Subject: Survey drone that needs no runway

Hello,

We survey pipelines and power lines for their owners. Our crews work from farm tracks and mown grass, with no room for a runway or a catapult. We need a fixed-wing survey drone that takes off and lands vertically. Our own crews and partner firms will take 60 a year.

It must cruise at 30 m/s and fly three hours with our mapping camera (0.5 kg, 100 x 80 x 60 mm, four M4 holes on 80 x 60). On other days it carries an 8 kg sensor box under the belly, 400 long, 240 wide and 125 mm deep, held by four M5 screws on a 170 mm square. We want an hour and a half with that. Take-off mass must not pass 40 kg. Each flight needs three minutes of hover in all, so that a landing can be broken off and tried again.

Our clearings allow a span of 4 m. Taken apart, no piece may be longer than 2.2 m, for the van, and two people should have it ready in 20 minutes. It must stand gusts of 4 g and a touch-down at 1.5 m/s, both at full mass, from -10 to 40 °C in dry weather. One action by hand on the ground must leave lift and propulsion dead. Please keep to ISO metric machine screws, which our vans stock.

We aim at 25,000 euros for each aircraft in parts and labour, without camera or sensor box.

The builder is a contract maker of light special vehicles. In house or through regular suppliers it has welding, moulding, laminating, machining, sheet metal, joinery, printing, plastics forming, casting, wiring and paint.

Regards,
Head of flight operations

The designer's answer:

**Three hours of cruise, three minutes of hover**

These two jobs pull apart, so I size them first. At 40 kg the weight is 392 N. With an assumed glide ratio of 9, drag is 44 N, which at 30 m/s and 60% propeller efficiency takes 2.2 kW at the shaft. Three hours of that from batteries is 6.6 kWh, or 36 kg of packs at 182 Wh/kg. Cruise has to burn petrol. At 0.8 kg/kWh the engine uses 1.8 kg an hour.

Hover is short and needs quick control of thrust, which suits electric rotors. Tilting them forward for cruise would save an engine, but adds loaded pivots and brings back the battery problem. I take four fixed lift rotors and a separate petrol pusher, and accept that the rotors are dead weight in cruise. A quad also cannot land safely on three rotors, so it must hover over a cleared circle with the crew outside, its radius worked out from height and drift.

Two booms, 1,080 mm apart, carry the rotors 710 mm ahead of and behind the quarter-chord line, and run on to the tail. A single tail boom would stand in the pusher's way.

Rotor size is settled by the pusher. A 686 mm (27 inch) rotor passes about 30 mm outside the circle of the 483 mm pusher, seen from above. A 30 inch rotor would leave no gap. Each rotor lifts 98 N over 0.37 m², so the ideal power is 1.02 kW, or 1.57 kW at a figure of merit of 0.65. At an estimated 4,800 rpm that is 3.1 N m, against the motor's 3.5 rated and 6.9 peak. At 6,500 rpm thrust rises by 1.8, to about 180 N, for 5.7 N m. With electrical losses the hover draws some 160 A at 44.4 V. Three minutes take 8 Ah of the packs' 16.

The pusher is a 70 cc flat twin of 7.2 N m, driving its propeller directly. I estimate 68 N at 30 m/s. The 24 N to spare gives a climb of 1.8 m/s, which is modest. The sensor box's drag cuts it to 0.7.

**A wing that comes apart**

The span is 3.6 m, with about 1.04 m² between the tip ribs. Cruise then needs a lift coefficient of 0.68, which leaves room above the stall: at an assumed maximum of 1.2 that comes at 30 x √(0.68 / 1.2) = 23 m/s. A one-piece wing would not go in the van, so I split it 630 mm each side of the middle, just outside the booms. The rotors' loads then never cross a panel joint.

At 4 g each outer panel bends its joint with about 200 N m. A carbon tube of 30 by 26 mm, 250 mm in each side, sees 200,000 / 1,155 = 173 MPa. A 12 mm tube behind it stops twist, and a draw latch holds the panel on.

The cost aim decides the skins. Laminated sandwich shells are lighter, but each needs hours of hand work. I form them from polycarbonate sheet instead, 0.9 mm on the wing and 1.1 on the pod, and keep the loads out of them as far as I can: pultruded carbon caps, laser-cut birch webs and ribs, and a 35 mm carbon sleeve from joint to joint. The plywood slots together and so needs little jigging. The price is weight.

The booms are drawn 6061 tube, 50 by 1 mm. One rotor at full thrust bends its boom at the front wing bolt with 180 N x 668 mm = 120 N m, about 80 MPa beside the bolt's hole, against a yield of 240. The hole's very edge peaks at about three times the plain tube's 65 MPa, or 195, so fatigue there must still be worked out. The same rotor presses the boom up against the wing there with 180 x 858 / 190 = 810 N, and pulls the rear bolt with 630 N, which an M6 of class 8.8, with a proof load of 11.6 kN, takes easily. The motors sit on milled mounts pinned and bonded into the tubes. The printed nacelles round them hold the controllers but carry no thrust.

The tail is an inverted V with a flat top, which joins the boom ends. Its fins slide on 30 mm tubes.

**Fuel, batteries and load round one balance point**

The 11 litre tank is centred 5 mm from the quarter-chord line, and the sensor box hangs on the line itself, so neither upsets the trim much. The engine sits at the back, so the two lift packs go in the nose. The camera bay lies between packs and tank. The camera rides there on four silicone buffers and goes in through a belly door.

Petrol and 44 V need separating. A closed bulkhead, with its leads potted, parts the packs and bus bars from the tank. The wing's feeds with their plugs, and the starter's pair, still have to pass beside the tank, whose bay drains through the belly. Those plugs, and the throttle servo, which shares the bay's air, are bought with nitrile seals against petrol vapour. The vapour is heavier than air and sinks out through the three drains, while air comes in by four 10 mm holes high in the flanks. A 6 mm plywood firewall with an aluminium shield stands behind, with grommets round the leads and a rubber boot round the throttle rod. Filler and vent open just below the belly, each at the foot of a small well.

**Landing on a strip of metal**

Skids on struts would need joints and dampers. Two bent bows of 6 mm 7075 give four sprung legs. The touch-down brings 45 J, and the weight adds 9 J over an estimated 24 mm of stroke, so the four feet together push with 4.5 kN. Each leg gives 1.13 kN x 140 mm / 384 mm³ = 412 MPa at its post, and 1.13 kN x 130 mm / 348 mm³ = 422 MPa where the narrower knee begins. Twist from the swept foot raises the combined stress there to about 460, against a yield of 503. A 5 mm strip would push less, but reach about 500. The sensor box has 39 mm under it, so it clears the ground by 15.

**What 60 a year allows**

Injection moulds would not pay for the many odd nylon pieces, so ailerons, fins, servo trays and small covers are sintered. Their hollow cells have to open into one another so that the powder runs out. Sheet pieces are laser-cut and the pod's posts sawn from bar. The tank is rotomoulded, and sponge all round takes up its scatter. Motors, engine, propellers, controllers, packs, avionics, servos and carbon stock are bought.

An aileron at full throw at 30 m/s needs about 0.3 x 551 Pa x 0.043 m² x 0.058 m = 0.4 N m. The servo is rated at 0.7 and peaks at 2, through equal 24 mm arms. The ruddervators need about half as much.

**Wiring that mates itself**

Loose connectors cost rigging time and get forgotten. Keyed plugs on the pod and booms enter sockets in the wing as the parts are bolted together. Panels and tail have plugs of their own. One loose plug remains, for the rear satellite antenna, which lifts off with the wing. Each boom's feed is a 16 mm² pair carrying 80 A in hover. The fuel hose arches to the carburettor so that the engine can rock on its rubber mounts.

One plug on the right flank breaks the main supply. A loop in it also cuts the ignition and disables the starter.

**Building and servicing**

The plywood frame is built first and bonded into the lower shell. Legs, throttle servo and engine follow, then the upper shell, tank, camera, avionics and packs. Wing and booms are built on their own benches. The packs lift out through the top hatch. The tank lifts out once the wing and the deck ahead of it are off. Each control servo comes out with its tray.

**Check against the request**

- Span: met, 3.6 m of the 4 allowed. Longest piece: met, 1.94 m of 2.2, a boom with its rotors turned across.
- Ready in 20 minutes by two people: to be tested. There are eight M6 bolts, three latches, two tail screws, two thumb screws and one antenna plug.
- Take-off mass and 8 kg load: met only by limiting fuel. I budgeted 25 kg dry. The pieces, leads and camera add up to an estimated 30.7 before paint and glue, which leaves at most 9.3 kg for load and fuel.
- Three hours with the camera: a full tank gives 8.2 / 1.8, over four hours on paper; to be flown.
- An hour and a half with 8 kg: missed. Only 1.3 kg of fuel remains, or 1.8 with the camera taken out. That is 43 to 60 minutes before the box's own drag is counted. A blunt box adds about 0.9 x 551 Pa x 0.03 m² = 15 N to the 44, so the flight takes 1.5 x 1.8 x 59 / 44 = 3.6 kg. The aircraft must shed at least 3.6 - 1.8 = 1.8 kg, and more for charging in cruise, paint, glue, the second stop and the stronger legs below. Its formed shells weigh only an estimated 3 kg, so frame and nylon parts must get lighter with them, at a higher cost.
- Cruise at 30 m/s: to be tested. With the sensor box only 68 - 59 = 9 N of thrust is to spare, on estimates, so a stronger match of engine and propeller must be worked out. Three minutes of hover: to be flown, above all with cold packs; on paper half the charge is left.
- Gusts of 4 g: to be tested on a loaded wing.
- Touch-down at 1.5 m/s: missed on two feet, to be drop-tested on four. On paper the legs stay 9% below their yield, but only with all four feet sharing the blow, and two that took it all would each carry some 1.5 times as much: nearly 700 MPa, which bends them. The bows must be made stronger, and a landing on two drop-tested as well. The two screws at a post sit 7 mm from its edge and together pull 1.13 kN x 140 / 7 = 23 kN. That is 11 to 12 kN each, where an M6 button head of class 10.9 breaks at some 16. Two feet alone would reach that, so the screws must move further from the edge. The posts pass the same moment on to plywood frames and struts, and these must still be worked out.
- -10 to 40 °C: to be tested. The nylon ailerons shrink 1.2 mm from their middle bracket at -10 °C; the end brackets have 2 mm of play.
- Making it dead by hand: missed while the rotors turn, met only on a standing aircraft. The hand comes in only 77 mm behind the front rotor's circle, so the crew must first stop the rotors by radio. A second stop at a wing tip, clear of every rotor, must cut lift and ignition, yet not trip in flight on a loose contact. Its contactor has to be chosen, and adds mass, and the panel plug needs more pins, for the aileron servo takes all three.
- Camera mount: met, four M4 screws on 80 x 60 mm. Sensor box mount: met, four M5 on a 170 mm square. Filler and vent stand 10 mm ahead of the tank's neck, and their flanges clear the front edge of a 400 mm box by 7 mm. Straight beside the neck they would reach 3 mm over it. The legs give way by about 24 mm, which leaves 39 - 24 = 15 mm of clearance at a level touch-down. A tilt, a stone or stubble can use that up, so the legs must also be taller.
- ISO machine screws: met. Covers, trays, servos, controllers, wing sockets and the tail latch, among others, are held by M3 screws in 93 brass inserts, which are bonded into the nylon and wood beforehand. Tapping screws of 2.9 mm would need no inserts, but your vans don't stock them.
- Cost: not costed, so the 25,000 euros are not shown; parts must be quoted and labour estimated before release. Formed skins, slotted plywood, drawn tube and tool-free nylon pieces serve it.

The other point I watch is the tail. It sits on long, slender tubes, and I estimate its first bending at only about 8 Hz. That needs a shake test, and a flutter calculation from it, before fast flight.

The second stop, the stronger, taller legs and the lighter shells, frame and nylon parts are not yet in the model that follows. I will not release it until they are in, the frames and struts behind the legs, the booms' fatigue and the match of engine and propeller are worked out, and the cleared circle is fixed.

design.py (build123d, millimetres) builds the pieces and their assembly, and ends with product, the parts list, where each made piece names the folder of its shop programs. Its other words: bodies: what moves as one, the first standing still; joins: how the copies of a body hold; joints: a tree, each at 0 in the pose drawn; loops: pins that close a linkage; cables: drawn only; order: each copy with the way it comes from, and how far; show: about six seconds of the product at work; bends: pressed aside as the other moves; yearly: how many are made in a year; spec: the ratings, loads, sizes and flows of such a product; drives: what moves each axis; tools: tool points with their payload; balances: it walks, flies, swims or balances. Part 1 of 6:

FILE: design.py
"""Twin-boom VTOL survey drone: four electric lift rotors and a petrol pusher."""

import math
from functools import cache

from build123d import *


# ---------------------------------------------------------------- layout
# X to the right, Y aft from the wing's quarter-chord line, Z up from the floor.
SPAN = 3600
BOOM_X, BOOM_Z = 540, 346
ROTOR_Y = 710  # lift rotors, ahead of and behind the quarter chord
WING_Z = 385  # chord plane
POD_Z = 264  # seam between the pod's shells
BOND = 0.1  # glue line
SEAM = 0.09  # each skin and shell stops this short of its parting plane
PLY = 4  # frames, bulkheads and loaded ribs
THIN_PLY = 3  # trays and light ribs
THICK_PLY = 6  # main webs, the ribs at the joints and the bolts, firewall and longerons
INSERT = (4.2, 3)  # brass, tapped M3: outside, length
PILOT_HOLE = INSERT[0] + BOND  # in nylon and wood, for a bonded insert
CLEAR = {3: 3.4, 4: 4.5, 5: 5.5, 6: 6.6}  # ISO 273 clearance holes
PITCH = {3: 0.5, 4: 0.7, 5: 0.8, 6: 1}

# ---------------------------------------------------------------- wing; heights from the chord plane
ROOT_CHORD, JOINT_CHORD, TIP_CHORD = 380, 334, 197
JOINT_X = 630  # the outer panels plug on here
JOINT_GAP = 0.2  # each skin stops this short of the joint
TIP_X = SPAN / 2 - 60
TIP_ROWS = ((15, 1, 8, 3, 194), (30, 6, 24, 12, 184), (42, 16, 44, 34, 160), (49, 30, 60, 78, 113), (52, 47, 72, 150, 36))  # out, up, cant, sweep, chord
SKIN = 0.9
FOIL_THICK, FOIL_CAMBER, FOIL_CREST = 0.135, 0.037, 0.42  # the upper face
FOIL_BELLY = 0.042  # slope of the lower face, flat aft of the quarter chord
TRAILING_EDGE = 0.7  # each skin's share of the blunt edge
CENTRE_CAP, PANEL_CAP = (16, 3), (12, 2)  # carbon spar caps
WEB_SPLIT = 11  # height at which the slots of ribs and main webs meet
REAR_WEB_Y = 168
MAIN_JOINER = (30, 26, 500)  # outside, inside, length
REAR_JOINER = (12, 10, 210)
MAIN_JOINER_AT, REAR_JOINER_AT = (28, 11.5), (120, 10.5)  # y, z
# The main sleeve runs from joint to joint and ties the booms to the pod in pitch: with the skins, 5,900 N m a radian on each side.
MAIN_SLEEVE_D, REAR_SLEEVE_D, SLEEVE_PLAY = 35, 14, 0.1
REAR_SLEEVE_L = 75
CABLE_SLOT = (81, 11, 50, 14)  # y, z, length, height
WING_BOLT_X, WING_BOLT_Y = 85, (-55, 185)
BOOM_BOLT_Y = (-42, 148)
SEAT_Z = BOOM_Z + 25  # top of the pod's posts, and the booms' crown
PILOT, PILOT_D, BOLT_THREAD = 15, 10.2, 15  # the locating feet enter their posts 3 before the plugs meet
HARDPOINT = (25, 30, 18)  # width, length, height of the block; 950 N put 0.9 MPa on its two bonded faces
HARDPOINT_FOOT, HARDPOINT_H = (19, 27), (54.5, 51.5)  # front, rear
HARDPOINT_GRIP = (28, 30)  # under the bolt's head
HARDPOINT_PINS, DOWEL_D, DOWEL_L = 20, 3, 40  # two dowels through the block and its ribs set its height and station
FOOT_D, WELL_D, WELL_BORE = 10, 14, 11.5  # the foot carries the bolt's preload: class 8.8, tightened to 6 N m
BOLT_HOLE = 7.2  # a wing bolt floats 0.6 each way in its hardpoint, more than the plywood's pitch strays
DOUBLER_T, DOUBLER_Y = 2, (-62, 164)  # 7075 on each boom rib: 950 N at the front bolt put 140 MPa in it, and 18 in the plywood
DOUBLER_X = [BOOM_X + way * ((HARDPOINT[0] + DOUBLER_T) / 2 + BOND) for way in (-1, 1)]
POD_RIB_X, BOOM_RIB_X = ([x + way * ((HARDPOINT[0] + THICK_PLY) / 2 + BOND + lining) for way in (-1, 1)] for x, lining in ((WING_BOLT_X, 0), (BOOM_X, DOUBLER_T + BOND)))
CENTRE_RIBS = {"Inner pod rib": (POD_RIB_X[0], THICK_PLY), "Pod rib": (POD_RIB_X[1], THICK_PLY), "Centre rib": (240, THIN_PLY), "Sleeve rib": (JOINT_X - MAIN_JOINER[2] / 2, THIN_PLY),
               "Inner boom rib": (BOOM_RIB_X[0], THICK_PLY), "Outer boom rib": (BOOM_RIB_X[1], THICK_PLY), "Joint rib": (JOINT_X - THICK_PLY / 2, THICK_PLY)}  # station, thickness
PANEL_RIBS = {"Root rib": (JOINT_X + THICK_PLY / 2, THICK_PLY), "Joiner rib": (750, PLY), "Joiner end rib": (876, THICK_PLY), "Aileron rib": (985, THIN_PLY), "Panel rib A": (1130, THIN_PLY),
              "Panel rib B": (1280, THIN_PLY), "Panel rib C": (1430, THIN_PLY), "Panel rib D": (1590, THIN_PLY), "Tip rib": (TIP_X - PLY / 2, PLY)}
TIP_PINS, TIP_PIN = ((-32, 4), (86, 4.5)), (4, 12)  # y, z; diameter and length
LATCH_Y, LATCH_OFFSET, LATCH_PITCH = 28, 22, 12  # the latch's and the keeper's screws, each side of a joint
LATCH_BLOCK = (14, 30, 4)  # tapped M3, and bonded under the skin
PLUG_Y, SOCKET_SEAT = 88, -3.5  # four like connectors join the wing to the pod and the booms, between the bolts
PLUG_NOSE, PLUG_COLLAR, PLUG_BODY = (13, 46, 12), (20, 54, 6.5), (13.8, 46, 30)  # width, length, height
SOCKET_BODY, SOCKET_FLANGE, SOCKET_SCREWS, SOCKET_FRAME = (18, 54, 20), (22, 74, 2), 66, (25, 76, 8)
PLUG_Z = WING_Z + SOCKET_SEAT - SOCKET_FLANGE[2]  # where plug and socket meet
HARNESS_PLUG, HARNESS_TONGUE, HARNESS_CATCH = (40, 11, 22), (36, 7, 10), 0.5  # width, height, length; it passes the ribs' slots and clicks into a socket's side
LEAD_COVER_X = (140, 476)  # a hand hole in the lower skin beside each socket
PANEL_PLUG_AT, PANEL_PLUG = (94, 11), (20, 12)

# ---------------------------------------------------------------- control surfaces
HINGE_AT, HINGE_H = 0.76, 7.5  # share of the chord; height over the wing's lower face
AILERON_X = (989.5, TIP_X - 8)
AILERON_BAY = (987, TIP_X - 5)
AILERON_COVE = {1: 9, -1: 13}  # the upper and the lower skin end this far ahead of the hinge
AILERON_WALL = 0.9
POWDER_RIM, POWDER_START = 1.8, (9, 21)  # a way through every wall, from end to end: under the skin; behind the hinge, and behind the horn
HORN_X = 1365
BRACKET_X = (1006, 1382, TIP_X - 32)
BRACKET_PLAY = (2, 0.5, 2)  # each side of a bracket: the middle one places the aileron, and its ends grow and shrink freely
BRACKET_W, BRACKET_REACH = 5, 18
HINGE_TUBE = (6, 4)
HINGE_BUSH, BRACKET_EYE = (8, 6.1), 12  # outside, bore; round the bush
AILERON_TUBE_X, AILERON_TUBE_L, TUBE_STOP_X, TUBE_WAY_D = 993.5, 729, 1724.5, 7  # a dry pin: with its stop screw out, it is drawn through the tip
TUBE_PLAY = 2  # at each end of the pin, for the aileron shrinks on it in the cold
AILERON_DOWEL = (4, 16)  # through the horn into both halves
HORN_T, HORN_PEG, LEVER = 3, 16, 24  # thickness; its peg behind the hinge; length of horns and servo arms
LINK = 82  # from the servo's axis aft to the hinge
BALL_X, BALL_D = 6.5, 5.5  # the link's plane beside the arm
AILERON_THROW, RUDDER_THROW, THROTTLE_THROW = 20, 25, 37.5
SERVO_CASE = (40.4, 20, 26.7, 10)  # standard servo: length, width, below and above the ears
SERVO_AXIS, SERVO_EARS, SERVO_HOLES = 10.1, (54.5, 2.5), (49.5, 10)
SERVO_ARM_Z = 15  # above the ears
TRAY, TRAY_T, TRAY_SEAT = (68, 78), 1.5, 12  # its seat lies this far under the servo's axis
TRAY_AT = (-20, 10)  # its middle, from the servo's arm
TRAY_WINDOW, TRAY_SCREWS = (52, 62), (60, 70)

# ---------------------------------------------------------------- pod; heights from the seam
NOSE_Y, POD_END = -815, 335
POD_WALL = 1.1
POD_HALF, POD_HALF_END, WIDEST_Y = 134, 106, -470
POD_TOP, POD_TOP_END, CROWN_Y = 153, 146, -150
POD_BELLY, POD_BELLY_END, BELLY_Y = 96, 86, (-300, 180)
POD_FULLNESS = (2.2, 3)  # of the section, at the nose and from the crown aft
DRAFT = 1.5
FAIRING_Y = -118  # seam ahead of the wing
FAIRING_WALL = (2.6, 1.4)  # front, rear: the front fairing stands out from the wing's nose, and is pressed on in rigging
HATCH_Y, HATCH_LOW, HATCH_GAP, HATCH_LAP = (-746, -272), 44, 0.6, 7
HATCH_SCREW_Y, RIM_WALL = -728, 1.3
GNSS_Y, GNSS_D, GNSS_BODY = (-191, 270), 66, 56
COVER_Y, COVER_HALF, COVER_R = -251, 100, 7  # the deck ahead of the wing comes off, and the tank lifts out
COVER_PEGS, COVER_PEG_D = (50, 135), 5  # x, z; into the main bulkhead
PITOT_Z, PITOT_D = 10, 8
PANEL_Z = 21  # the lift plug and the switches on the right flank
ARMING_AT, SWITCH_AT = (-290, 22), ((-322, 12), (-346, 12))  # y, hole
MASTER_AT, MASTER_DEPTH = (-396, 19), 25
WHIP_Y, WHIP_L = (-462, 312), 110  # the command link's antennas hang under the belly, clear of packs, fuel and engine
FRAME_X, FRAME_START = 76, -696  # two lengthwise frames
FRAME_TOP = (36, 79, 104)  # in the battery bay, the payload bay and under the wing
BULKHEADS = {"Nose bulkhead": (-690, 30), "Bay bulkhead": (-488, 36), "Main bulkhead": (-255, None), "Rear bulkhead": (245, 96)}  # station, top
CRADLE_Y, CRADLE_T, CRADLE_SPLIT = (-110, 110), 12, -72  # thick, for they are shallow under the tank
SHIELD = 0.5  # bright aluminium on the firewall, against heat and fuel
FIREWALL_Y = POD_END - SHIELD - BOND - THICK_PLY
FIREWALL_TENONS = (-30, 50)
LONGERON_W = 14
TRAY_FLOORS = {"Battery tray": (-686, -492, -44), "Payload floor": (-470, -270, -68)}  # from, to, underside
TENON, TENON_INSET = 30, 45
POST_T, WING_POST, LEG_POST, BELLY_POST = 14, (20, 56), (35, 85), (14, 46)  # bar thickness; width and length
POST_SCREWS = {"wing": (40, 50), "leg": (40, 76), "belly": (27, 40)}  # from the bolted end
SUNK_HEAD = 9  # countersink for ISO 10642 M4
BELLY_POST_Y, BELLY_THREAD = 85, 12  # four M5 on a 170 square under the centre of gravity take a payload of 8 kg, up to 400 x 240 x 125
LEG_POST_Y, LEG_BOLTS, POST_THREAD = (-277, 267), 18, 18
LEG_SCREW = (6, 20)  # thread and length; class 10.9, tightened to 11 N m
LEG_TOP, LEG_T, LEG_FOOT_R, LEG_R = 164, 6, 5, 30  # bows of 7075 strip
LEG_W, LEG_PAD_W, LEG_KNEE_W, LEG_FOOT_W = 48, 64, 58, 16  # under the belly, round the screws, at the knee and at the foot
LEG_STRUT, LEG_STRUT_Z = (24, 12), -42  # keeps a pair of leg posts apart: width and tenon; underside
LEG_TRACK, LEG_KNEE, LEG_SLOPE, LEG_SWEEP = 484, 122, 60, 63
TANK, TANK_Y, TANK_LOW, TANK_R, TANK_WALL = (142, 472, 179), -5, -83, 15, 2.5  # 11 litres
NECK_Y, NECK_D, NECK_H, NECK_BORE = -205, 34, 14, 24
TANK_PAD, BAR_PAD, END_PAD = (100, 10, 3), (100, 10, 6), (80, 30, 12)  # sponge all round leaves the tank over 4% each way, for moulding and swelling
SENDER_AT, SENDER_HOLE, SENDER_PROBE, SENDER_HEAD, SENDER_SEAT = (35, -160), 16, (10, 172), (24, 10), 2  # the level gauge, in a rubber bush
TANK_BAR_Y, TANK_BAR, BAR_SCREW_X = (-112, 140), (180, 30), 84
FUEL_WELL, WELL_LOW, DRAIN_Y, DRAIN_D = (22, 22, 40), -100, (-230, 0, 225), 10
WELL_Y = -215  # clear of a payload 400 long
AIR_HOLE_Y, AIR_HOLE_Z = (-190, 190), 60  # high in both flanks of the tank's bay, as wide as its drains
BATTERY, BATTERY_Y, BATTERY_LOOP = (65, 190, 76), -589, (50, 22)  # 6S 16 Ah
BATTERY_SPACER = (180, 70, 3)  # sponge between the packs, which leaves them room to swell
BATTERY_X = (BATTERY[0] + BATTERY_SPACER[2]) / 2
PACK_SOCKET, PACK_SOCKET_Y, POLE_PITCH = (22, 36, 6), 73, 18  # it opens upward, plus behind minus
PACK_PIN, PACK_PLUG = (10, 18), (15, 12)  # diameter and length, in the socket and over it
BALANCE_SOCKET, BALANCE_X = (10, 22, 6), -22  # cell taps and thermistor
MONITOR, MONITOR_AT = (12, 60, 26), (-445, 52)  # outside the left frame: y, underside
STRAP_Y, STRAP = (-660, -545), (20, 1.5)
SERVICE_BATTERY, SERVICE_BATTERY_Y = (105, 34, 27), -625  # 2S 6 Ah
CAMERA_Y, CAMERA, LENS_D, CAMERA_BOLTS = -370, (80, 100, 60), 60, (60, 80)
PAYLOAD_PLATE, PAYLOAD_BOLTS, PAYLOAD_RING = (92, 128, 2), (60, 116), (104, 130, 4)
DAMPERS, BUFFER_H = (120, 144), 15
DOOR, DOOR_SCREWS, DOOR_SEAT = (132, 136, 12), (114, 70), 3  # the camera goes in through the belly: width, length, corner
SHELF_Y, SHELF_Z, SHELF_SCREWS = (-482, -260), 76, (136, 170)
CLEAT = (12, 190, 14)
BOARD, BOARD_Y, BOARD_HOLES, BOARD_STANDOFF = (112, 72, 1.6), -440, (104, 64), 8
BOARD_SOCKETS = {"battery": (32, -6), "autopilot power": (-42, 30), "pulses": (-19, 30), "left wing": (12, 29), "right wing": (36, 29), "ignition": (-40, -30),
                 "camera": (9, -30), "throttle": (20.5, -30), "starter": (32, -30), "ignition switch": (42.5, -30)}
AUTOPILOT, AUTOPILOT_AT = (95, 45, 32), (-20, -368)
RADIO, RADIO_AT = (32, 56, 16), (52, -372)
CHARGER, CHARGER_AT = (24, 60, 11), (-50, -303)
FUSE, FUSE_Y, BRANCH_FUSE = (28, 80, 28), -434, (18, 50, 19)
FOAM_PAD, BATTERY_PAD, BATTERY_MAT = (30, 30, 5), (50, 50, 2), (50, 100, 2)
BUS_Y, BUS_BAR, BUS_APART, BUS_PITCH = -303, (36, 32, 3), 39, (18, 16)  # minus ahead of plus
BUS_BASE, BUS_COVER, COVER_WALL = (40, 74, 10), (72, 78, 29), 1.2
STUD_L, STUD_HEAD = 16, (10, 4)  # bolt, bar, lug, spring washer and nut clamp metal on metal; the base only keeps the heads from turning
LUG_T, LUG_L, LUG_BARREL = 2, 26, {"Main lug": 12, "Cable lug": 9, "Branch lug": 6}
LEAD_HOLES = ((108, 73, 12), (97, 87, 12), (94, 18, 16))  # x, z, diameter, each side of the main bulkhead; potted round the leads
THIN_LEAD_HOLE = (50, 112, 4)  # likewise, for the fuel gauge and the front satellite antenna

# ---------------------------------------------------------------- engine; from the firewall's rear face and the crankshaft
ENGINE_Z = 340
ENGINE_BOLTS, ENGINE_LUG, ENGINE_STUD = 88, 8, 18
CYLINDER_Y, CYLINDER_FOOT, CARB_Y = (53, 67), 36, 60
STACK_X, STACK_TOP, INTAKE_TOP = 52, 152, 107
THROTTLE_X, THROTTLE_Z, THROTTLE_LINK = -18, 56, 117
PUSHER_Y, PUSHER_HUB, PUSHER_BOLTS = 135, (50, 24), 29
PUSHER_WASHER = (46, 4)
PUSHER_D, PUSHER_PITCH, PUSHER_ANGLE = 483, 406, 33
PUSHER_BLADE = ((12, 34, 21), (45, 35, 15), (85, 43, 10), (130, 44, 7), (175, 37, 5), (218, 26, 3.2), (PUSHER_D / 2, 13, 1.8))  # radius, chord, thickness
FILTER_AT, FILTER_ELBOW = (28, 55), 11  # x, z; y of its upright barb
CARB_INLET, BARB_RISE, HOSE_LOOP = (-20, 23), 10, 24  # x, y of the carburettor's barb; the hose arches from barb to barb, and lets the engine rock
FIREWALL_HOLES, GROMMET_D = ((-90, -58), (90, -58)), 14  # for the ignition's and the starter's leads
IGNITION_LEADS, STARTER_LEADS = ((0, 0, 3),), ((-2.6, 1.7, 4), (2.6, 1.7, 4), (0, -3.4, 2.5))  # out, up, diameter: a grommet seals round each
ROD_HOLE = (THROTTLE_X - BALL_X, THROTTLE_Z - LEVER)
BOOT_FLANGE, BOOT_L, BOOT_WALL = (17, 1.2), 13, 0.8  # shuts that hole round the throttle rod
BOOT_LIP = (5.4, 2.6)  # outside and bore: the 3 mm rod stretches it by 15%
MODULE, MODULE_AT = (50, 60, 22), (32, -28)  # ignition and starter controller, behind the firewall, from the seam
MODULE_EARS, MODULE_SCREWS = (76, 2), 68
PICKUP, PICKUP_AT = (12, 20, 10), (91, -40)  # crank pickup: y, underside

# ---------------------------------------------------------------- booms; heights from the boom's axis
BOOM_D, BOOM_WALL = 50, 1
CUP_D, CUP_LOW, CUP_ROUND, CUP_WALL = 96, -28, 24, 1.8
CUP_RIM, RIM_SLOPE = 26, 9  # rim height at the motor's axis; it falls away from the wing
NACELLE_L = 200
FLARE_ROWS = ((15, 40, 32, 27, 2.8), (45, 37, 31.5, 27, 2.7), (80, 31, 29, 27, 2.4), (115, 27.7, 27.2, 26.8, 2.15), (150, 26.6, 26.6, 26.6, 2), (NACELLE_L, 26.4, 26.4, 26.4, 2))  # from the motor, half width, up, down, fullness
FLARE_ROOM = ((50, 34.5, 29.5, 20, 2.65), (80, 29.3, 27.3, 20, 2.4), (100, 24, 23, 20, 2.1))
TUBE_END, TAIL_SHOULDER = 47, 57  # from the motor's axis to the boom tube's end, and to the rear mount's shoulder for the tail
BOOM_L = 2 * (ROTOR_Y - TUBE_END)
BOOM_BORE = BOOM_D - 2 * BOOM_WALL
MOUNT_D, MOUNT_NOSE, MOUNT_TAIL_D = 49.6, (42, 21), 40  # the mounts' body; the front one's diameter and length past the motor; the rear one's at the tail tube
MOUNT_FLANGE, MOUNT_KEEL, MOUNT_REACH, KEEL_REACH, MILL_R = 4, 8, 43, 40, 5.5  # a T section under the motor
SEAT_R, TAIL_ROOT_R = 4, 2  # on the rear mount: at the ends of the motor's seat, and at the root of the tail's spigot
SPIGOT_L, SPIGOT_BORE, MOUNT_PIN_Y = 25, 44.5, 61  # into the boom tube
SPIGOT_DEPTH, LEAD_BORE = (SPIGOT_L, 20), (30, 22)  # front, rear: of the spigot's bore, and the leads' way through the wall behind it
TAIL_SPIGOT_L, TAIL_SPIGOT_BORE, TAIL_PIN_Y, LEAD_GROOVE = 40, 14, 77, (86, 6, 2)  # into the tail tube
BOOM_POST_L, POST_RING, POST_PILLAR = 14, 2, 15
SADDLE_Y, SADDLE_D, PYLON_Y, PYLON_W = (-150, 222), 55, (-72, 190), 34
ESC_Y, ESC_BODY, ESC_FLANGE, ESC_SCREWS, ESC_SEAT = 140, (30, 84, 20), (38, 108, 3), 98, -33
ESC_WINDOW = (32, 88)  # the motor's leads come out here to be plugged in, and stow over the controller
WINDOW_SLEEVE = (45, 2 * (ESC_Y - TUBE_END - SPIGOT_L))  # bore, length: it ends on the rear mount's spigot
MOTOR_D, MOTOR_H, MOTOR_Z, MOTOR_SEAT = 82, 44, -3, 52  # height of the bell; of its base in the cup; of the rotor's seat
MOTOR_BOLTS = 40
ROTOR_HUB, HUB_BOLTS, HUB_PILOT, HUB_PLATE = (38, 12), 23, 10, (36, 3)
ROTOR_D, ROTOR_PITCH, ROTOR_CONE = 686, 224, 0.5  # 27 x 8.8 inch
ROTOR_BLADE = ((10, 26, 10), (35, 35, 9), (70, 55, 7), (105, 63, 6), (160, 58, 5), (225, 46, 3.6), (290, 32, 2.4), (330, 23, 1.8), (ROTOR_D / 2, 12, 1.2))
ROTORS = {"front right rotor": (58, -1), "rear right rotor": (120, 1), "front left rotor": (117, 1), "rear left rotor": (63, -1)}
TAIL_TUBE, TAIL_TUBE_Y = (30, 1.5), (ROTOR_Y + TAIL_SHOULDER + TAIL_ROOT_R, 1183)
TAIL_PLUG_Y, TAIL_PLUG, TAIL_NOSE = 1185, (26, 12), (14, 10, 5)  # the plug's seat; its nose's diameter, length and flat
TAIL_SCREW_Y, TAIL_SCREW_SEAT = 1168, 18  # a screw from below locks each fin on its tube
TAIL_CONE_L = 125
CLAMP_Y, CLAMP_D, CLAMP_W, CLAMP_LUG, CLAMP_SCREW_Z, CLAMP_SLIT = 1005, 41, 14, 20, -29, 3

# ---------------------------------------------------------------- tail; s runs up the fin from the boom's axis
TAIL_Y = 1130  # leading edge
TAIL_CHORD, TAIL_THICK, TAIL_WALL = 210, 0.125, 1.2
TAIL_FLAT, TAIL_SLOPE, TAIL_BEND = 352, 43, 80
TAIL_DOWN, TAIL_PIVOT = 4, 120  # degrees nose down, about this line of the chord: it balances the cambered wing in cruise
FIN_L = (BOOM_X - TAIL_FLAT / 2) / math.cos(math.radians(TAIL_SLOPE))
TAIL_Z = BOOM_Z + FIN_L * math.sin(math.radians(TAIL_SLOPE))
KNEE = TAIL_BEND * math.tan(math.radians(TAIL_SLOPE / 2))
FIN_SPLIT = 290  # the fin and the tail top are bonded here
SOCKET_D, CLAMP_BORE = 33.9, 34
PRINTED_PLAY = 0.3  # of a printed bore that slides or turns
TAIL_SPAR, TAIL_SPAR_Y, TAIL_SPAR_S = (12, 10, 430), (27, 128), 26
TAIL_JOINER_L, TAIL_JOINER_Y = 160, (27, 112)
TAIL_CREST = 0.3 * TAIL_CHORD
RUDDER_HINGE, RUDDER_COVE, RUDDER_HORN_S, RUDDER_L = 151, 9.5, 75, 370
RUDDER_TUBE_S = (58, 462)
TAIL_SEAT = 13.4  # the servo tray's pad under the fin's middle plane
TAIL_SLOT = (91, 42, 12)  # cable way through the ribs: y, length, height
COMPASS, COMPASS_Y, COMPASS_DEPTH = (20, 22, 7), 85, 22  # in the tail's middle joint, far from the lift current

ON_BASE = (Align.CENTER, Align.CENTER, Align.MIN)
UNDER = (Align.CENTER, Align.CENTER, Align.MAX)


# ================================================================ frames and outlines
def frame(origin, z, x=None):
    return Location(Plane(origin, x_dir=x, z_dir=z))


def left(place):
    """The place on the other side, for a mirrored piece or one that is symmetric about its own YZ plane."""
    plane = Plane(place)
    origin, x, z = (Vector(-v.X, v.Y, v.Z) for v in (plane.origin, plane.x_dir, plane.z_dir))
    return frame(origin, z, -x)


def both(*places):
    return [*places, *map(left, places)]


def mirrored(part):
    with BuildPart() as other:
        add(part)
        mirror(about=Plane.YZ, mode=Mode.REPLACE)
    return other.part


def corners(width, length):
    return [(x * width / 2, y * length / 2) for x in (-1, 1) for y in (-1, 1)]


def bolt_circle(d):
    return corners(d / math.sqrt(2), d / math.sqrt(2))


def solve(rising, low, high):
    """Where a rising function is zero."""
    for _ in range(26):
        middle = (low + high) / 2
        low, high = (low, middle) if rising(middle) > 0 else (middle, high)
    return (low + high) / 2


def outline(*runs):
    """A face bounded by runs of points: arcs through each run, and straight lines from run to run."""
    runs, edges = [[Vector(*p) for p in run] for run in runs], []
    for run, after in zip(runs, runs[1:] + runs[:1]):
        for a, b, c in zip(run[::2], run[1::2], run[2::2]):
            straight = (b - a).cross((c - a).normalized()).length < 0.015
            edges.append(Edge.make_line(a, c) if straight else Edge.make_three_point_arc(a, b, c))
        if (run[-1] - after[0]).length > 1e-6:
            edges.append(Edge.make_line(run[-1], after[0]))
    face = Face(Wire(edges))
    return face if face.normal_at().Z > 0 else -face


def smooth(points):
    return Edge.make_spline([Vector(*p) for p in points], parameters=list(range(len(points))))


def lines(*points):
    return [Edge.make_line(a, b) for a, b in zip(points, points[1:])]


def turned(*points):
    """A body of revolution about Z through (radius, height) points."""
    with BuildPart() as body:
        with BuildSketch(Plane.XZ):
            add(outline(*[[p] for p in points]))
        revolve(axis=Axis.Z)
    return body.part


def along_y(*points):
    return turned(*points).rotate(Axis.X, -90)


def drilled(d, depth):
    """A blind hole down from z = 0, with the drill's point."""
    return turned((0, 0), (d / 2, 0), (d / 2, -depth), (0, -depth - 0.3 * d))


def tapped(d, depth):
    """A blind thread down from z = 0, drilled three pitches deeper."""
    core, bottom = (d - PITCH[d]) / 2, depth + 3 * PITCH[d]
    return turned((0, 0), (d / 2, 0), (d / 2, -depth), (core, -depth), (core, -bottom), (0, -bottom - 0.6 * core))


def tube(outside, inside, length):
    with BuildPart() as piece:
        Cylinder(outside / 2, length, align=ON_BASE)
        Cylinder(inside / 2, length, align=ON_BASE, mode=Mode.SUBTRACT)
    return piece.part


def block(width, length, height, round_by=2):
    with BuildPart() as piece:
        with BuildSketch():
            RectangleRounded(width, length, round_by)
        extrude(amount=height)
    return piece.part


def slab(x=(-2000, 2000), y=(-2000, 2000), z=(-2000, 2000)):
    (x0, x1), (y0, y1), (z0, z1) = sorted(x), sorted(y), sorted(z)
    return Solid.make_box(x1 - x0, y1 - y0, z1 - z0, Plane((x0, y0, z0)))


def patch(u, v):
    return outline(*[[p] for p in ((u[0], v[0]), (u[1], v[0]), (u[1], v[1]), (u[0], v[1]))])


# ================================================================ the wing's surface
def chord(x):
    x = abs(x)
    if x <= JOINT_X:
        return ROOT_CHORD + (JOINT_CHORD - ROOT_CHORD) * x / JOINT_X
    return JOINT_CHORD + (TIP_CHORD - JOINT_CHORD) * (x - JOINT_X) / (TIP_X - JOINT_X)


def naca(s):
    """Half the thickness of a four-digit section of unit chord and thickness."""
    return 5 * (0.2969 * math.sqrt(s) - 0.126 * s - 0.3516 * s**2 + 0.2843 * s**3 - 0.1036 * s**4)


def under(curve, u, depth):
    """The point at depth under a curve that rises from the leading edge and runs aft."""
    (y, z), (y0, z0), (y1, z1) = curve(u), curve(max(u - 1e-5, 0)), curve(u + 1e-5)
    step = math.hypot(y1 - y0, z1 - z0)
    return y + depth * (z1 - z0) / step, z - depth * (y1 - y0) / step


def foil(c, u, side, depth=0):
    """(y, z) on or under the upper (1) or lower (-1) face of the section of chord c; u squared is the share of the chord."""
    def face(u):
        s = u * u
        if side > 0:
            high = FOIL_THICK * naca(s) + FOIL_CAMBER * (1 - ((s - FOIL_CREST) / (FOIL_CREST if s < FOIL_CREST else 1 - FOIL_CREST)) ** 2)
        else:
            high = FOIL_BELLY * (1 - s) * math.sqrt(1 - max(1 - 4 * s, 0) ** 4)
        return c * (s - 0.25), c * high + TRAILING_EDGE * s + SEAM

    y, z = under(face, u, depth)
    return y, side * z


def wing_z(x, y, side, depth=0):
    c = chord(x)
    return foil(c, solve(lambda u: foil(c, u, side, depth)[0] - y, 0, 1), side, depth)[1]


def on_wing(x, y, side):
    """A frame on the right wing's skin: Z up along the normal, Y outboard."""
    def spot(x, y):
        return Vector(x, y, wing_z(x, y, side))

    outboard, aft = spot(x + 5, y) - spot(x - 5, y), spot(x, y + 5) - spot(x, y - 5)
    up = outboard.cross(aft)
    return frame(spot(x, y), up, outboard.cross(up))


def foil_curve(c, side, x=0, depth=0, to=1):
    return smooth([(x, *foil(c, to * k / 24, side, depth)) for k in range(25)])


def foil_wire(c, x=0, depth=0):
    top, low = (foil_curve(c, side, x, depth) for side in (1, -1))
    return Wire([top, *lines(top @ 1, low @ 1), low, *lines(low @ 0, top @ 0)])


def skin_body(stations, side):
    """One skin, from its rim at the leading edge to its land at the trailing edge."""
    wires = []
    for x in stations:
        c = chord(x)
        land = solve(lambda u: SEAM - side * foil(c, u, side, SKIN)[1], 0.7, 1)
        outer = foil_curve(c, side, x)
        points = [(x, *foil(c, land * k / 24, side, SKIN)) for k in range(25)]
        inner = smooth([(x, points[0][1], side * SEAM), *points[1:-1], (x, points[-1][1], side * SEAM)])
        wires.append(Wire([outer, *lines(outer @ 1, (x, 0.75 * c, side * SEAM), inner @ 1), inner, *lines(inner @ 0, outer @ 0)]))
    return Solid.make_loft(wires, ruled=True)


def hinge_point(x, ahead=0):
    y = (HINGE_AT - 0.25) * chord(x)
    return Vector(x, y - ahead, wing_z(x, y, -1) + HINGE_H)


HINGE_WAY = (hinge_point(AILERON_X[1]) - hinge_point(AILERON_X[0])).normalized()
LOWER_NORMAL = HINGE_WAY.cross(Vector(0, 1, FOIL_BELLY - TRAILING_EDGE / chord(HORN_X)))
# Control frames: X along the hinge, Y aft, and the horn or arm hanging along -Z.
AILERON_FRAME = frame(hinge_point(HORN_X), LOWER_NORMAL, HINGE_WAY)
AILERON_SERVO = AILERON_FRAME * Pos(0, -LINK, TRAY_SEAT - HINGE_H)


def on_hinge(x):
    return frame(hinge_point(x), HINGE_WAY.cross(Vector(0, 1, 0)), HINGE_WAY)


def cap_faces(x, centre):
    """Heights of the middles of the lower cap's underside and of the upper cap's top, which lie against the skins."""
    half = (CENTRE_CAP if centre else PANEL_CAP)[0] / 2
    ends = (0, JOINT_X) if centre else (JOINT_X, TIP_X)
    root, tip = ([sum(wing_z(end, y, side, SKIN + BOND) for y in (-half, half)) / 2 for side in (-1, 1)] for end in ends)
    return tuple(a + (b - a) * (abs(x) - ends[0]) / (ends[1] - ends[0]) for a, b in zip(root, tip))


CAP_SLOPE = [(wing_z(JOINT_X, 5, side) - wing_z(JOINT_X, -5, side)) / 10 for side in (-1, 1)]  # of the lower and the upper skin, rising aft


def between_caps(x, centre, width):
    """Heights between which a piece of that width lies clear of the caps."""
    inset = (CENTRE_CAP if centre else PANEL_CAP)[1] + BOND
    low, high = cap_faces(x, centre)
    return low + inset + CAP_SLOPE[0] * width / 2, high - inset - CAP_SLOPE[1] * width / 2


# ================================================================ the pod's surface
def pod_row(y):
    """Half width, height above and depth below the seam, and fullness of the pod at y."""
    def nose(full_y):
        return math.sqrt(max(1 - (max(full_y - y, 0) / (full_y - NOSE_Y)) ** 2, 0))

    def run_out(from_y):
        return (max(y - from_y, 0) / (POD_END - from_y)) ** 2

    grown = min((y - NOSE_Y) / (CROWN_Y - NOSE_Y), 1)
    return (POD_HALF * nose(WIDEST_Y) - (POD_HALF - POD_HALF_END) * run_out(WIDEST_Y),
            POD_TOP * nose(CROWN_Y) - (POD_TOP - POD_TOP_END) * run_out(CROWN_Y),
            POD_BELLY * nose(BELLY_Y[0]) - (POD_BELLY - POD_BELLY_END) * run_out(BELLY_Y[1]),
            POD_FULLNESS[0] + (POD_FULLNESS[1] - POD_FULLNESS[0]) * grown * (2 - grown))


def oval(turn, fullness):
    """A point of the unit superellipse."""
    c, s = math.cos(turn), math.sin(turn)
    r = (abs(c) ** fullness + abs(s) ** fullness) ** (-1 / fullness)
    return r * c, r * s


def pod_face(y, turn, side):
    """A point outside on the upper (1) or lower (-1) shell, and its normal; turn runs from 0 at the right seam to pi at the left."""
    def point(y, turn):
        half, top, belly, fullness = pod_row(y)
        u, v = oval(turn, fullness)
        high = v * (top if side > 0 else belly)
        return (half - high * math.tan(math.radians(DRAFT))) * u, high + SEAM

    (x, z), (xa, za), (xb, zb) = point(y, turn), point(y + 1e-4, turn), point(y, turn + 1e-5)
    normal = (1e-4 * (zb - z), (za - z) * (xb - x) - (xa - x) * (zb - z), -side * 1e-4 * (xb - x))
    size = math.hypot(*normal)
    return (x, y, side * z), [n / size for n in normal]


def pod_point(y, turn, side, depth=0):
    """The point at depth under the shell's outside, in the cross section at y."""
    def sunk(start):
        point, normal = pod_face(start, turn, side)
        return [p - depth * n for p, n in zip(point, normal)]

    x, _, z = sunk(solve(lambda start: sunk(start)[1] - y, max(y - depth, NOSE_Y + 0.01), y + depth) if depth else y)
    return x, y, z


def pod_z(x, y, side, depth=0):
    return pod_point(y, solve(lambda turn: x - pod_point(y, turn, side, depth)[0], 0, math.pi / 2), side, depth)[2]


def pod_turn(y, z, side, depth=0):
    return solve(lambda turn: side * (pod_point(y, turn, side, depth)[2] - z), 0, math.pi / 2)


def pod_x(y, z, depth=0):
    side = 1 if z > 0 else -1
    return pod_point(y, pod_turn(y, z, side, depth), side, depth)[0]


def on_pod(y, turn, side=1):
    """A frame on the upper (1) or lower (-1) shell, Z outward."""
    point, normal = pod_face(y, turn, side)
    return frame(point, normal, Vector(0, 1, 0).cross(Vector(*normal)))


def pod_curve(y, side, depth=0):
    half = [pod_point(y, math.pi * k / 28, side, depth) for k in range(15)]
    return smooth([*half, *[(-x, y, z) for x, y, z in half[-2::-1]]])


def pod_stations(first, last, count, tip=NOSE_Y):
    """Close together at the nose, where the surface turns fast."""
    a, b = (math.sqrt(y - tip) for y in (first, last))
    return [tip + (a + (b - a) * k / count) ** 2 for k in range(count + 1)]


@cache
def pod_half(side, depth=0, past=0, flare=0):
    """Half the pod as a solid that runs on past its end, at depth under its outside; it may reach past the seam, and flare there."""
    wires = []
    tip = NOSE_Y + depth
    for y in pod_stations(tip + 0.3, tip + 12, 6, tip)[:-1] + pod_stations(tip + 12, POD_END + 130 + depth, 33, tip):
        curve = pod_curve(y, side, depth)
        ends = [Vector(p.X + math.copysign(flare, p.X), y, -side * past) for p in (curve @ 1, curve @ 0)] if past else []
        wires.append(Wire([curve, *lines(curve @ 1, *ends, curve @ 0)]))
    return Solid.make_loft(wires)


def pod_shell(side):
    return pod_half(side).cut(pod_half(side, POD_WALL, past=1)).cut(slab(y=(POD_END, 2000)))


def pod_patch(first, last, depth=0, wall=POD_WALL, side=1):
    """A length of a shell, or of a layer under it."""
    wires = []
    for y in pod_stations(first, last, max(round((last - first) / 25), 6)):
        outer, inner = pod_curve(y, side, depth), pod_curve(y, side, depth + wall)
        wires.append(Wire([outer, *lines(outer @ 1, inner @ 1), inner, *lines(inner @ 0, outer @ 0)]))
    return Solid.make_loft(wires)


def hatch_room(grow=0):
    """All that lies in and over the hatch's opening."""
    return slab(y=(HATCH_Y[0] - grow, HATCH_Y[1] + grow), z=(HATCH_LOW - grow, 2 * POD_TOP))


def upright(sketch):
    """A prism through all that lies over or under a sketch."""
    return Solid.extrude(sketch.faces()[0].moved(Pos(0, 0, -300)), (0, 0, 600))


def saddle_outline():
    """The upper shell's opening for the tank cover, the wing and its fairings, from above."""
    right = [(COVER_HALF, COVER_Y), (COVER_HALF, FAIRING_Y - 10)]
    for y in (FAIRING_Y, -97, -90, -82, -70, -55, -20, 40, 100, 160, 220, 284, POD_END + 8):
        low = min(wing_z(100, min(max(y + lead, -93), 279), -1) for lead in (0, 3)) if -95 < y < 280 else 0
        right.append((round(pod_x(y, WING_Z - POD_Z + low - 0.8), 1), y))
    with BuildSketch() as plan:
        add(outline(*[[p] for p in right], *[[(-x, y)] for x, y in right[::-1]]))
        fillet(plan.vertices().group_by(Axis.Y)[0], COVER_R)
    return plan.sketch


# ================================================================ the tail's section, the nacelles' and the blades
def tail_point(u, depth=0):
    return under(lambda u: (TAIL_CHORD * u * u, TAIL_THICK * TAIL_CHORD * naca(u * u) + TRAILING_EDGE * u * u), u, depth)


def tail_half(y, depth=0):
    return tail_point(solve(lambda u: tail_point(u, depth)[0] - y, 0, 1), depth)[1]


def tail_section(depth=0, to=TAIL_CHORD):
    """On the YZ plane, from the leading edge back to y = to."""
    end = solve(lambda u: tail_point(u, depth)[0] - to, 0, 1)
    half = [tail_point(end * k / 14, depth) for k in range(1, 15)]
    curve = smooth([*[(0, y, z) for y, z in half[::-1]], (0, depth, 0), *[(0, y, -z) for y, z in half]])
    return Face(Wire([curve, *lines(curve @ 1, curve @ 0)]))


def tail_run(first, last, depth=0, to=TAIL_CHORD):
    """The section drawn along -X."""
    return Solid.extrude(tail_section(depth, to).moved(Pos(-first, 0, 0)), (first - last, 0, 0))


def oval_wire(y, half, up, down, fullness):
    points = [oval(math.tau * k / 24 - math.pi / 2, fullness) for k in range(24)]
    return Wire([Edge.make_spline([(half * u, y, v * (up if v > 0 else down)) for u, v in points], periodic=True, parameters=list(range(25)))])


def blade(rows, pitch, hand, steepest, cone=0):
    """One blade along X; hand 1 turns anticlockwise seen from +Z, and pulls toward +Z."""
    shape = [(0.45, 0), (0.38, 0.38), (0.15, 0.55), (-0.2, 0.4), (-0.55, 0.04), (-0.2, -0.25), (0.15, -0.42), (0.38, -0.32)]
    wires = []
    for r, c, t in rows:
        angle = min(math.atan(pitch / math.tau / r), math.radians(steepest) * min((r - rows[0][0]) / (rows[2][0] - rows[0][0]), 1))
        cos, sin, rise = math.cos(angle), math.sin(angle), r * math.tan(math.radians(cone))
        points = [(r, hand * (u * c * cos - v * t * sin), rise + u * c * sin + v * t * cos) for u, v in shape]
        wires.append(Wire([Edge.make_spline(points, periodic=True, parameters=list(range(9)))]))
    return Solid.make_loft(wires)


# ================================================================ wing: skins
def latch_screws(x):
    return [on_wing(x, LATCH_Y, 1) * Pos(0, way * LATCH_PITCH / 2, 0) for way in (-1, 1)]


HARDPOINTS = [(WING_BOLT_X, WING_BOLT_Y), (BOOM_X, BOOM_BOLT_Y)]
BOLT_SPOTS = [(way * x, y) for way in (-1, 1) for x, ys in HARDPOINTS for y in ys]
HAND_HOLES = both(*[on_wing(x, PLUG_Y, -1) * Rot(0, 0, 90) for x in LEAD_COVER_X])


def centre_skin_cuts(side):
    with BuildSketch() as cuts:
        with Locations(*BOLT_SPOTS):
            Circle((WELL_D + 0.5 if side > 0 else FOOT_D + 2) / 2)
        if side > 0:
            with Locations(*[(p.position.X, p.position.Y) for p in both(*latch_screws(JOINT_X - LATCH_OFFSET))]):
                Circle(CLEAR[3] / 2)
        else:
            with Locations(*[(way * x, PLUG_Y) for way in (-1, 1) for x, _ in HARDPOINTS]):
                RectangleRounded(SOCKET_FLANGE[0] + 1, SOCKET_FLANGE[1] + 1, 3)
            with Locations(*[(p.position.X, p.position.Y) for p in HAND_HOLES]):
                RectangleRounded(*TRAY_WINDOW, 3)
            with Locations(*[(p.X, p.Y) for p in ((seat * Pos(*spot)).position for seat in HAND_HOLES for spot in corners(*TRAY_SCREWS))]):
                Circle(CLEAR[3] / 2)
    return cuts.sketch


def aileron_bay(side):
    inner, outer = (hinge_point(x, AILERON_COVE[side]) for x in AILERON_BAY)
    with BuildSketch() as bay:
        add(outline([(inner.X, inner.Y)], [(outer.X, outer.Y)], [(outer.X, 0.75 * chord(outer.X) + 8)], [(inner.X, 0.75 * chord(inner.X) + 8)]))
        fillet(bay.vertices(), 3)
    return bay.sketch


def panel_skin_cuts(side):
    with BuildSketch() as cuts:
        add(aileron_bay(side))
        if side > 0:
            with Locations(*[(p.position.X, p.position.Y) for p in latch_screws(JOINT_X + LATCH_OFFSET)]):
                Circle(CLEAR[3] / 2)
        else:
            seat = AILERON_SERVO * Pos(*TRAY_AT, -TRAY_SEAT)
            with Locations(Pos(seat.position.X, seat.position.Y) * Rot(0, 0, math.degrees(math.atan2(HINGE_WAY.Y, HINGE_WAY.X)))):
                RectangleRounded(*TRAY_WINDOW, 3)
            with Locations(*[(p.X, p.Y) for p in ((seat * Pos(*spot)).position for spot in corners(*TRAY_SCREWS))]):
                Circle(CLEAR[3] / 2)
    return cuts.sketch


CENTRE_STATIONS = (JOINT_GAP - JOINT_X, 0, JOINT_X - JOINT_GAP)
PANEL_STATIONS = (JOINT_X + JOINT_GAP, TIP_X - JOINT_GAP / 2)


def skin(stations, side, cuts):
    with BuildPart() as piece:
        add(skin_body(stations, side))
        add([upright(face).transform_geometry(Matrix()) for face in cuts.faces()], mode=Mode.SUBTRACT)  # spline walls meet the long skin cleanly
    return piece.part


def make_centre_upper_skin():
    return skin(CENTRE_STATIONS, 1, centre_skin_cuts(1))


def make_centre_lower_skin():
    return skin(CENTRE_STATIONS, -1, centre_skin_cuts(-1))


@cache
def make_right_upper_skin():
    return skin(PANEL_STATIONS, 1, panel_skin_cuts(1))


@cache
def make_right_lower_skin():
    return skin(PANEL_STATIONS, -1, panel_skin_cuts(-1))


def make_left_upper_skin():
    return mirrored(make_right_upper_skin())


def make_left_lower_skin():
    return mirrored(make_right_lower_skin())


@cache
def make_right_tip():
    def placed(out, up, cant, sweep, c):
        return Pos(out, sweep + (c - TIP_CHORD) / 4, up) * Rot(0, -cant, 0)

    def room(c, shape):
        return Wire([Edge.make_spline([(0, c * y, c * z) for y, z in shape], periodic=True, parameters=list(range(len(shape) + 1)))])

    mouth = ((-0.1, 0.025), (0.05, 0.088), (0.25, 0.08), (0.42, 0.03), (0.25, -0.008), (0.05, -0.016))  # between the pins
    hollow = ((-0.21, 0.015), (-0.12, 0.071), (0.08, 0.091), (0.34, 0.07), (0.56, 0.022), (0.34, -0.005), (0.08, -0.016), (-0.12, -0.021))
    with BuildPart() as tip:
        add(Solid.make_loft([foil_wire(TIP_CHORD), *[foil_wire(row[4]).moved(placed(*row)) for row in TIP_ROWS]]))
        add(Solid.make_loft([room(row[4], hollow).moved(placed(*row)) for row in TIP_ROWS[:3]]), mode=Mode.SUBTRACT)
        add(Solid.extrude(Face(room(0.85 * TIP_CHORD, mouth)).moved(Pos(-1, 4, 1)), (TIP_ROWS[0][0] + 3, 0, 0)), mode=Mode.SUBTRACT)
        with BuildSketch(Plane.YZ):
            with Locations(*TIP_PINS):
                Circle(TIP_PIN[0] / 2 + BOND)
        extrude(amount=TIP_PIN[1] - PLY + 0.5, mode=Mode.SUBTRACT)
        with Locations(Pos(-TIP_X, 0, 0) * on_hinge(TIP_X)):  # the aileron's pin comes out under the tip
            Cylinder(TUBE_WAY_D / 2, SPAN - 2 * TIP_X, rotation=(0, 90, 0), mode=Mode.SUBTRACT)
    return tip.part


def make_left_tip():
    return mirrored(make_right_tip())


# ================================================================ wing: ribs, webs and spars
def rear_web_y(x):
    """The front face of the panel's rear web."""
    return hinge_point(x).Y - (BRACKET_REACH + THIN_PLY + BOND) / HINGE_WAY.X


def web_split(x):
    return WEB_SPLIT * min(chord(x) / JOINT_CHORD, 1) * 0.9


def dowel_height(kind):
    return HARDPOINT_FOOT[kind] + HARDPOINT[2] / 2


def dowel_spots(x):
    """Where the hardpoints' dowels pass through the rib at x: y, z."""
    return [(y + way * HARDPOINT_PINS / 2, SEAT_Z - PILOT + dowel_height(kind) - WING_Z) for kind, y in enumerate(WING_BOLT_Y if x in POD_RIB_X else BOOM_BOLT_Y) for way in (-1, 1)]


def rib_outline(x, thick, centre, first, last):
    """What lies between the skins from y = first to last, notched for the spar caps."""
    cap_w = (CENTRE_CAP if centre else PANEL_CAP)[0]
    low, high = between_caps(x, centre, cap_w)
    ys = [first + (last - first) * (k / 20) ** 1.9 for k in range(21)]
    top, bottom = ([(y, wing_z(x + thick / 2, y, side, SKIN + BOND)) for y in ys] for side in (1, -1))
    notch = (-cap_w / 2 - 2 * BOND, cap_w / 2 + 2 * BOND)
    with BuildSketch() as plan:
        add(outline(top, bottom[::-1]))
        add([patch(notch, (high, 60)), patch(notch, (-60, low))], mode=Mode.SUBTRACT)
    return plan.sketch

def rib(name):
    centre = name in CENTRE_RIBS
    x, thick = (CENTRE_RIBS if centre else PANEL_RIBS)[name]
    c, short = chord(x + thick / 2), AILERON_BAY[0] < x < AILERON_BAY[1]
    with BuildPart() as piece:
        with BuildSketch(Plane.YZ):
            add(rib_outline(x, thick, centre, 4 - c / 4, rear_web_y(x + thick / 2) - 0.05 if short else 0.68 * c))
            add(patch((-THICK_PLY / 2 - BOND, THICK_PLY / 2 + BOND), (-60, web_split(x))), mode=Mode.SUBTRACT)
            if centre:
                add(patch((REAR_WEB_Y - THIN_PLY / 2 - BOND, REAR_WEB_Y + THIN_PLY / 2 + BOND), (-60, WEB_SPLIT - 2)), mode=Mode.SUBTRACT)
            for spot, joiner_d, sleeve_d, first, last in ((MAIN_JOINER_AT, MAIN_JOINER[0], MAIN_SLEEVE_D, 0, JOINT_X + MAIN_JOINER[2] / 2),
                                                          (REAR_JOINER_AT, REAR_JOINER[0], REAR_SLEEVE_D, JOINT_X - REAR_SLEEVE_L, JOINT_X - REAR_SLEEVE_L + REAR_JOINER[2])):
                if first < x < last:
                    with Locations(spot):
                        Circle((sleeve_d if centre else joiner_d) / 2 + BOND, mode=Mode.SUBTRACT)
            if name in ("Joint rib", "Root rib"):
                with Locations(PANEL_PLUG_AT):
                    SlotOverall(*(size + 2 * BOND for size in PANEL_PLUG), mode=Mode.SUBTRACT)
            elif x < PANEL_RIBS["Aileron rib"][0]:
                with Locations((PLUG_Y if x < BOOM_X else CABLE_SLOT[0], CABLE_SLOT[1])):
                    SlotOverall(*CABLE_SLOT[2:], mode=Mode.SUBTRACT)
            else:
                with Locations((0.21 * c, 0.038 * c)):
                    SlotOverall(0.27 * c, 0.06 * c, mode=Mode.SUBTRACT)
            if name == "Tip rib":
                with Locations(*TIP_PINS):
                    Circle(TIP_PIN[0] / 2 + BOND, mode=Mode.SUBTRACT)
                with Locations((hinge_point(x).Y, hinge_point(x).Z)):
                    Circle(TUBE_WAY_D / 2, mode=Mode.SUBTRACT)
            elif x in POD_RIB_X + BOOM_RIB_X:
                with Locations(*dowel_spots(x)):
                    Circle(DOWEL_D / 2 + BOND, mode=Mode.SUBTRACT)
            else:
                with Locations((-0.115 * c, 0.023 * c)):
                    SlotOverall(0.12 * c, 0.052 * c, mode=Mode.SUBTRACT)
        extrude(amount=thick / 2, both=True)
    return piece.part


def make_inner_pod_rib():
    return rib("Inner pod rib")


def make_pod_rib():
    return rib("Pod rib")


def make_centre_rib():
    return rib("Centre rib")


def make_sleeve_rib():
    return rib("Sleeve rib")


def make_inner_boom_rib():
    return rib("Inner boom rib")


def make_outer_boom_rib():
    return rib("Outer boom rib")


def make_boom_doubler():
    """Bonded between a boom rib and the hardpoints, it carries their load past the web's slot and the sleeve."""
    x, round_by = DOUBLER_X[1], 1
    with BuildPart() as piece:
        with BuildSketch(Plane.YZ):
            add(rib_outline(x, DOUBLER_T, True, *DOUBLER_Y))
            with Locations((0, web_split(x) + round_by)):
                RectangleRounded(THICK_PLY + 2 * BOND, 60, round_by, align=(Align.CENTER, Align.MAX), mode=Mode.SUBTRACT)
            with Locations(MAIN_JOINER_AT):
                Circle(MAIN_SLEEVE_D / 2 + BOND, mode=Mode.SUBTRACT)
            with Locations((PLUG_Y, CABLE_SLOT[1])):
                SlotOverall(*CABLE_SLOT[2:], mode=Mode.SUBTRACT)
            with Locations(*dowel_spots(x)):
                Circle(DOWEL_D / 2 + BOND, mode=Mode.SUBTRACT)
        extrude(amount=DOUBLER_T / 2, both=True)
    return piece.part


def make_joint_rib():
    return rib("Joint rib")


def make_root_rib():
    return rib("Root rib")


def make_joiner_rib():
    return rib("Joiner rib")


def make_joiner_end_rib():
    return rib("Joiner end rib")


def make_aileron_rib():
    return rib("Aileron rib")


def make_panel_rib_a():
    return rib("Panel rib A")


def make_panel_rib_b():
    return rib("Panel rib B")


def make_panel_rib_c():
    return rib("Panel rib C")


def make_panel_rib_d():
    return rib("Panel rib D")


def make_tip_rib():
    return rib("Tip rib")


def web(edges, thick, ribs, split, holes=()):
    """A spanwise web, its length along Y: edges are (station, low, high); it is slotted from above for the ribs."""
    with BuildPart() as piece:
        with BuildSketch(Plane.YZ):
            add(outline(*[[(x, low)] for x, low, _ in edges], *[[(x, high)] for x, _, high in edges[::-1]]))
            for x, rib_t in ribs:
                add(patch((x - rib_t / 2 - BOND, x + rib_t / 2 + BOND), (split(x) - BOND, 60)), mode=Mode.SUBTRACT)
            for x, z, d in holes:
                with Locations((x, z)):
                    Circle(d / 2, mode=Mode.SUBTRACT)
        extrude(amount=thick / 2, both=True)
    return piece.part


ALL_CENTRE_RIBS = [(way * x, thick) for way in (-1, 1) for x, thick in CENTRE_RIBS.values()]


def make_centre_web():
    holes = [(x, WEB_SPLIT, 14) for x in (-310, -170, 0, 170, 310)]  # none beside the joiners, where 4 g shear it with 1,200 N
    doublers = [(way * x, DOUBLER_T) for way in (-1, 1) for x in DOUBLER_X]
    return web([(x, *between_caps(x, True, THICK_PLY)) for x in (-JOINT_X, 0, JOINT_X)], THICK_PLY, ALL_CENTRE_RIBS + doublers, web_split, holes)


def make_centre_rear_web():
    edges = [(x, *(wing_z(x, REAR_WEB_Y + THIN_PLY / 2, side, SKIN + BOND) for side in (-1, 1))) for x in (-JOINT_X, -JOINT_X / 2, 0, JOINT_X / 2, JOINT_X)]
    return web(edges, THIN_PLY, ALL_CENTRE_RIBS, lambda x: WEB_SPLIT - 2)


def make_panel_web():
    edges = [(x, *between_caps(x, False, THICK_PLY)) for x in (JOINT_X, TIP_X)]
    holes = [(x, sum(cap_faces(x, False)) / 2, round(0.04 * chord(x))) for x in (930, *[rib_x - way for rib_x in (1130, 1280, 1430, 1590, TIP_X) for way in (45, 105)])]
    return web(edges, THICK_PLY, PANEL_RIBS.values(), web_split, holes)


# The panel's rear web stands upright, its length (Y) along the hinge.
REAR_WEB_FRAME = on_hinge(HORN_X) * Pos(0, -BRACKET_REACH - BOND - THIN_PLY / 2, 0) * Rot(0, 0, -90)


def make_panel_rear_web():
    def local(x, z):
        spot = Plane(REAR_WEB_FRAME).to_local_coords(Vector(x, rear_web_y(x) + THIN_PLY / 2, z))
        return spot.Y, spot.Z

    ends = (sum(PANEL_RIBS["Aileron rib"]) - THIN_PLY / 2 + 0.12, TIP_X - PLY - 0.12)
    edges = []
    for x in ends:
        (along, low), (_, high) = (local(x, wing_z(x, rear_web_y(x) + THIN_PLY, side, SKIN + BOND)) for side in (-1, 1))
        edges.append((along, low, high))
    return web(edges, THIN_PLY, (), None, [((x - HORN_X) / HINGE_WAY.X, 0, 4) for x in BRACKET_X])


def strip(section, length):
    with BuildPart() as piece:
        Box(length, *section)
    return piece.part


def centre_cap(upper):
    """A straight strip, drawn as it lies sprung along the skin."""
    width, thick = CENTRE_CAP
    wires = []
    for x in (1 - JOINT_X, 0, JOINT_X - 1):
        middle = cap_faces(x, True)[upper] + (-thick if upper else thick) / 2
        wires.append(Wire.make_rect(width, thick, Plane((x, 0, middle), x_dir=(0, 1, CAP_SLOPE[upper]), z_dir=(1, 0, 0))))
    with BuildPart() as piece:
        add(Solid.make_loft(wires, ruled=True))
    return piece.part


def make_centre_spar_cap():
    return centre_cap(1)


def make_centre_lower_cap():
    return centre_cap(0)


def make_panel_spar_cap():
    return strip(PANEL_CAP, TIP_X - JOINT_X - 2)


def make_main_sleeve():
    return tube(MAIN_SLEEVE_D, MAIN_JOINER[0] + SLEEVE_PLAY, 2 * JOINT_X)


def make_rear_sleeve():
    return tube(REAR_SLEEVE_D, REAR_JOINER[0] + SLEEVE_PLAY, REAR_SLEEVE_L)


def joiner(outside, inside, length):
    with BuildPart() as piece:
        add(tube(outside, inside, length))
        chamfer([e for e in piece.edges().filter_by(GeomType.CIRCLE) if e.radius > outside / 2 - 0.1], 0.5)
    return piece.part


def make_main_joiner():
    return joiner(*MAIN_JOINER)


def make_rear_joiner():
    return joiner(*REAR_JOINER)


def hardpoint(kind):
    """Bonded and dowelled between two ribs. Its foot seats on a post, and the bolt lies in its well."""
    with BuildPart() as piece:
        Cylinder(FOOT_D / 2, HARDPOINT_FOOT[kind], align=ON_BASE)
        chamfer(piece.edges().sort_by(Axis.Z)[0], 0.3)
        with Locations((0, 0, HARDPOINT_FOOT[kind])):
            Box(*HARDPOINT, align=ON_BASE)
            Cylinder(WELL_D / 2, HARDPOINT_H[kind] - HARDPOINT_FOOT[kind], align=ON_BASE)
        with Locations((0, 0, HARDPOINT_H[kind])):
            CounterBoreHole(BOLT_HOLE / 2, WELL_BORE / 2, HARDPOINT_H[kind] - HARDPOINT_GRIP[kind])
        with Locations((0, 0, dowel_height(kind))), GridLocations(0, HARDPOINT_PINS, 1, 2):
            Cylinder((DOWEL_D + BOND) / 2, HARDPOINT[0], rotation=(0, 90, 0), mode=Mode.SUBTRACT)
    return piece.part


def make_front_hardpoint():
    return hardpoint(0)


def make_rear_hardpoint():
    return hardpoint(1)


def make_socket_frame():
    """Bonded between two ribs; a socket is screwed to it from outside, and takes its harness plug afterwards."""
    with BuildPart() as piece:
        with BuildSketch():
            RectangleRounded(*SOCKET_FRAME[:2], 1)
            RectangleRounded(SOCKET_BODY[0] + 0.6, SOCKET_BODY[1] + 0.6, 2, mode=Mode.SUBTRACT)
            with GridLocations(0, SOCKET_SCREWS, 1, 2):
                Circle(PILOT_HOLE / 2, mode=Mode.SUBTRACT)
        extrude(amount=SOCKET_FRAME[2])
    return piece.part
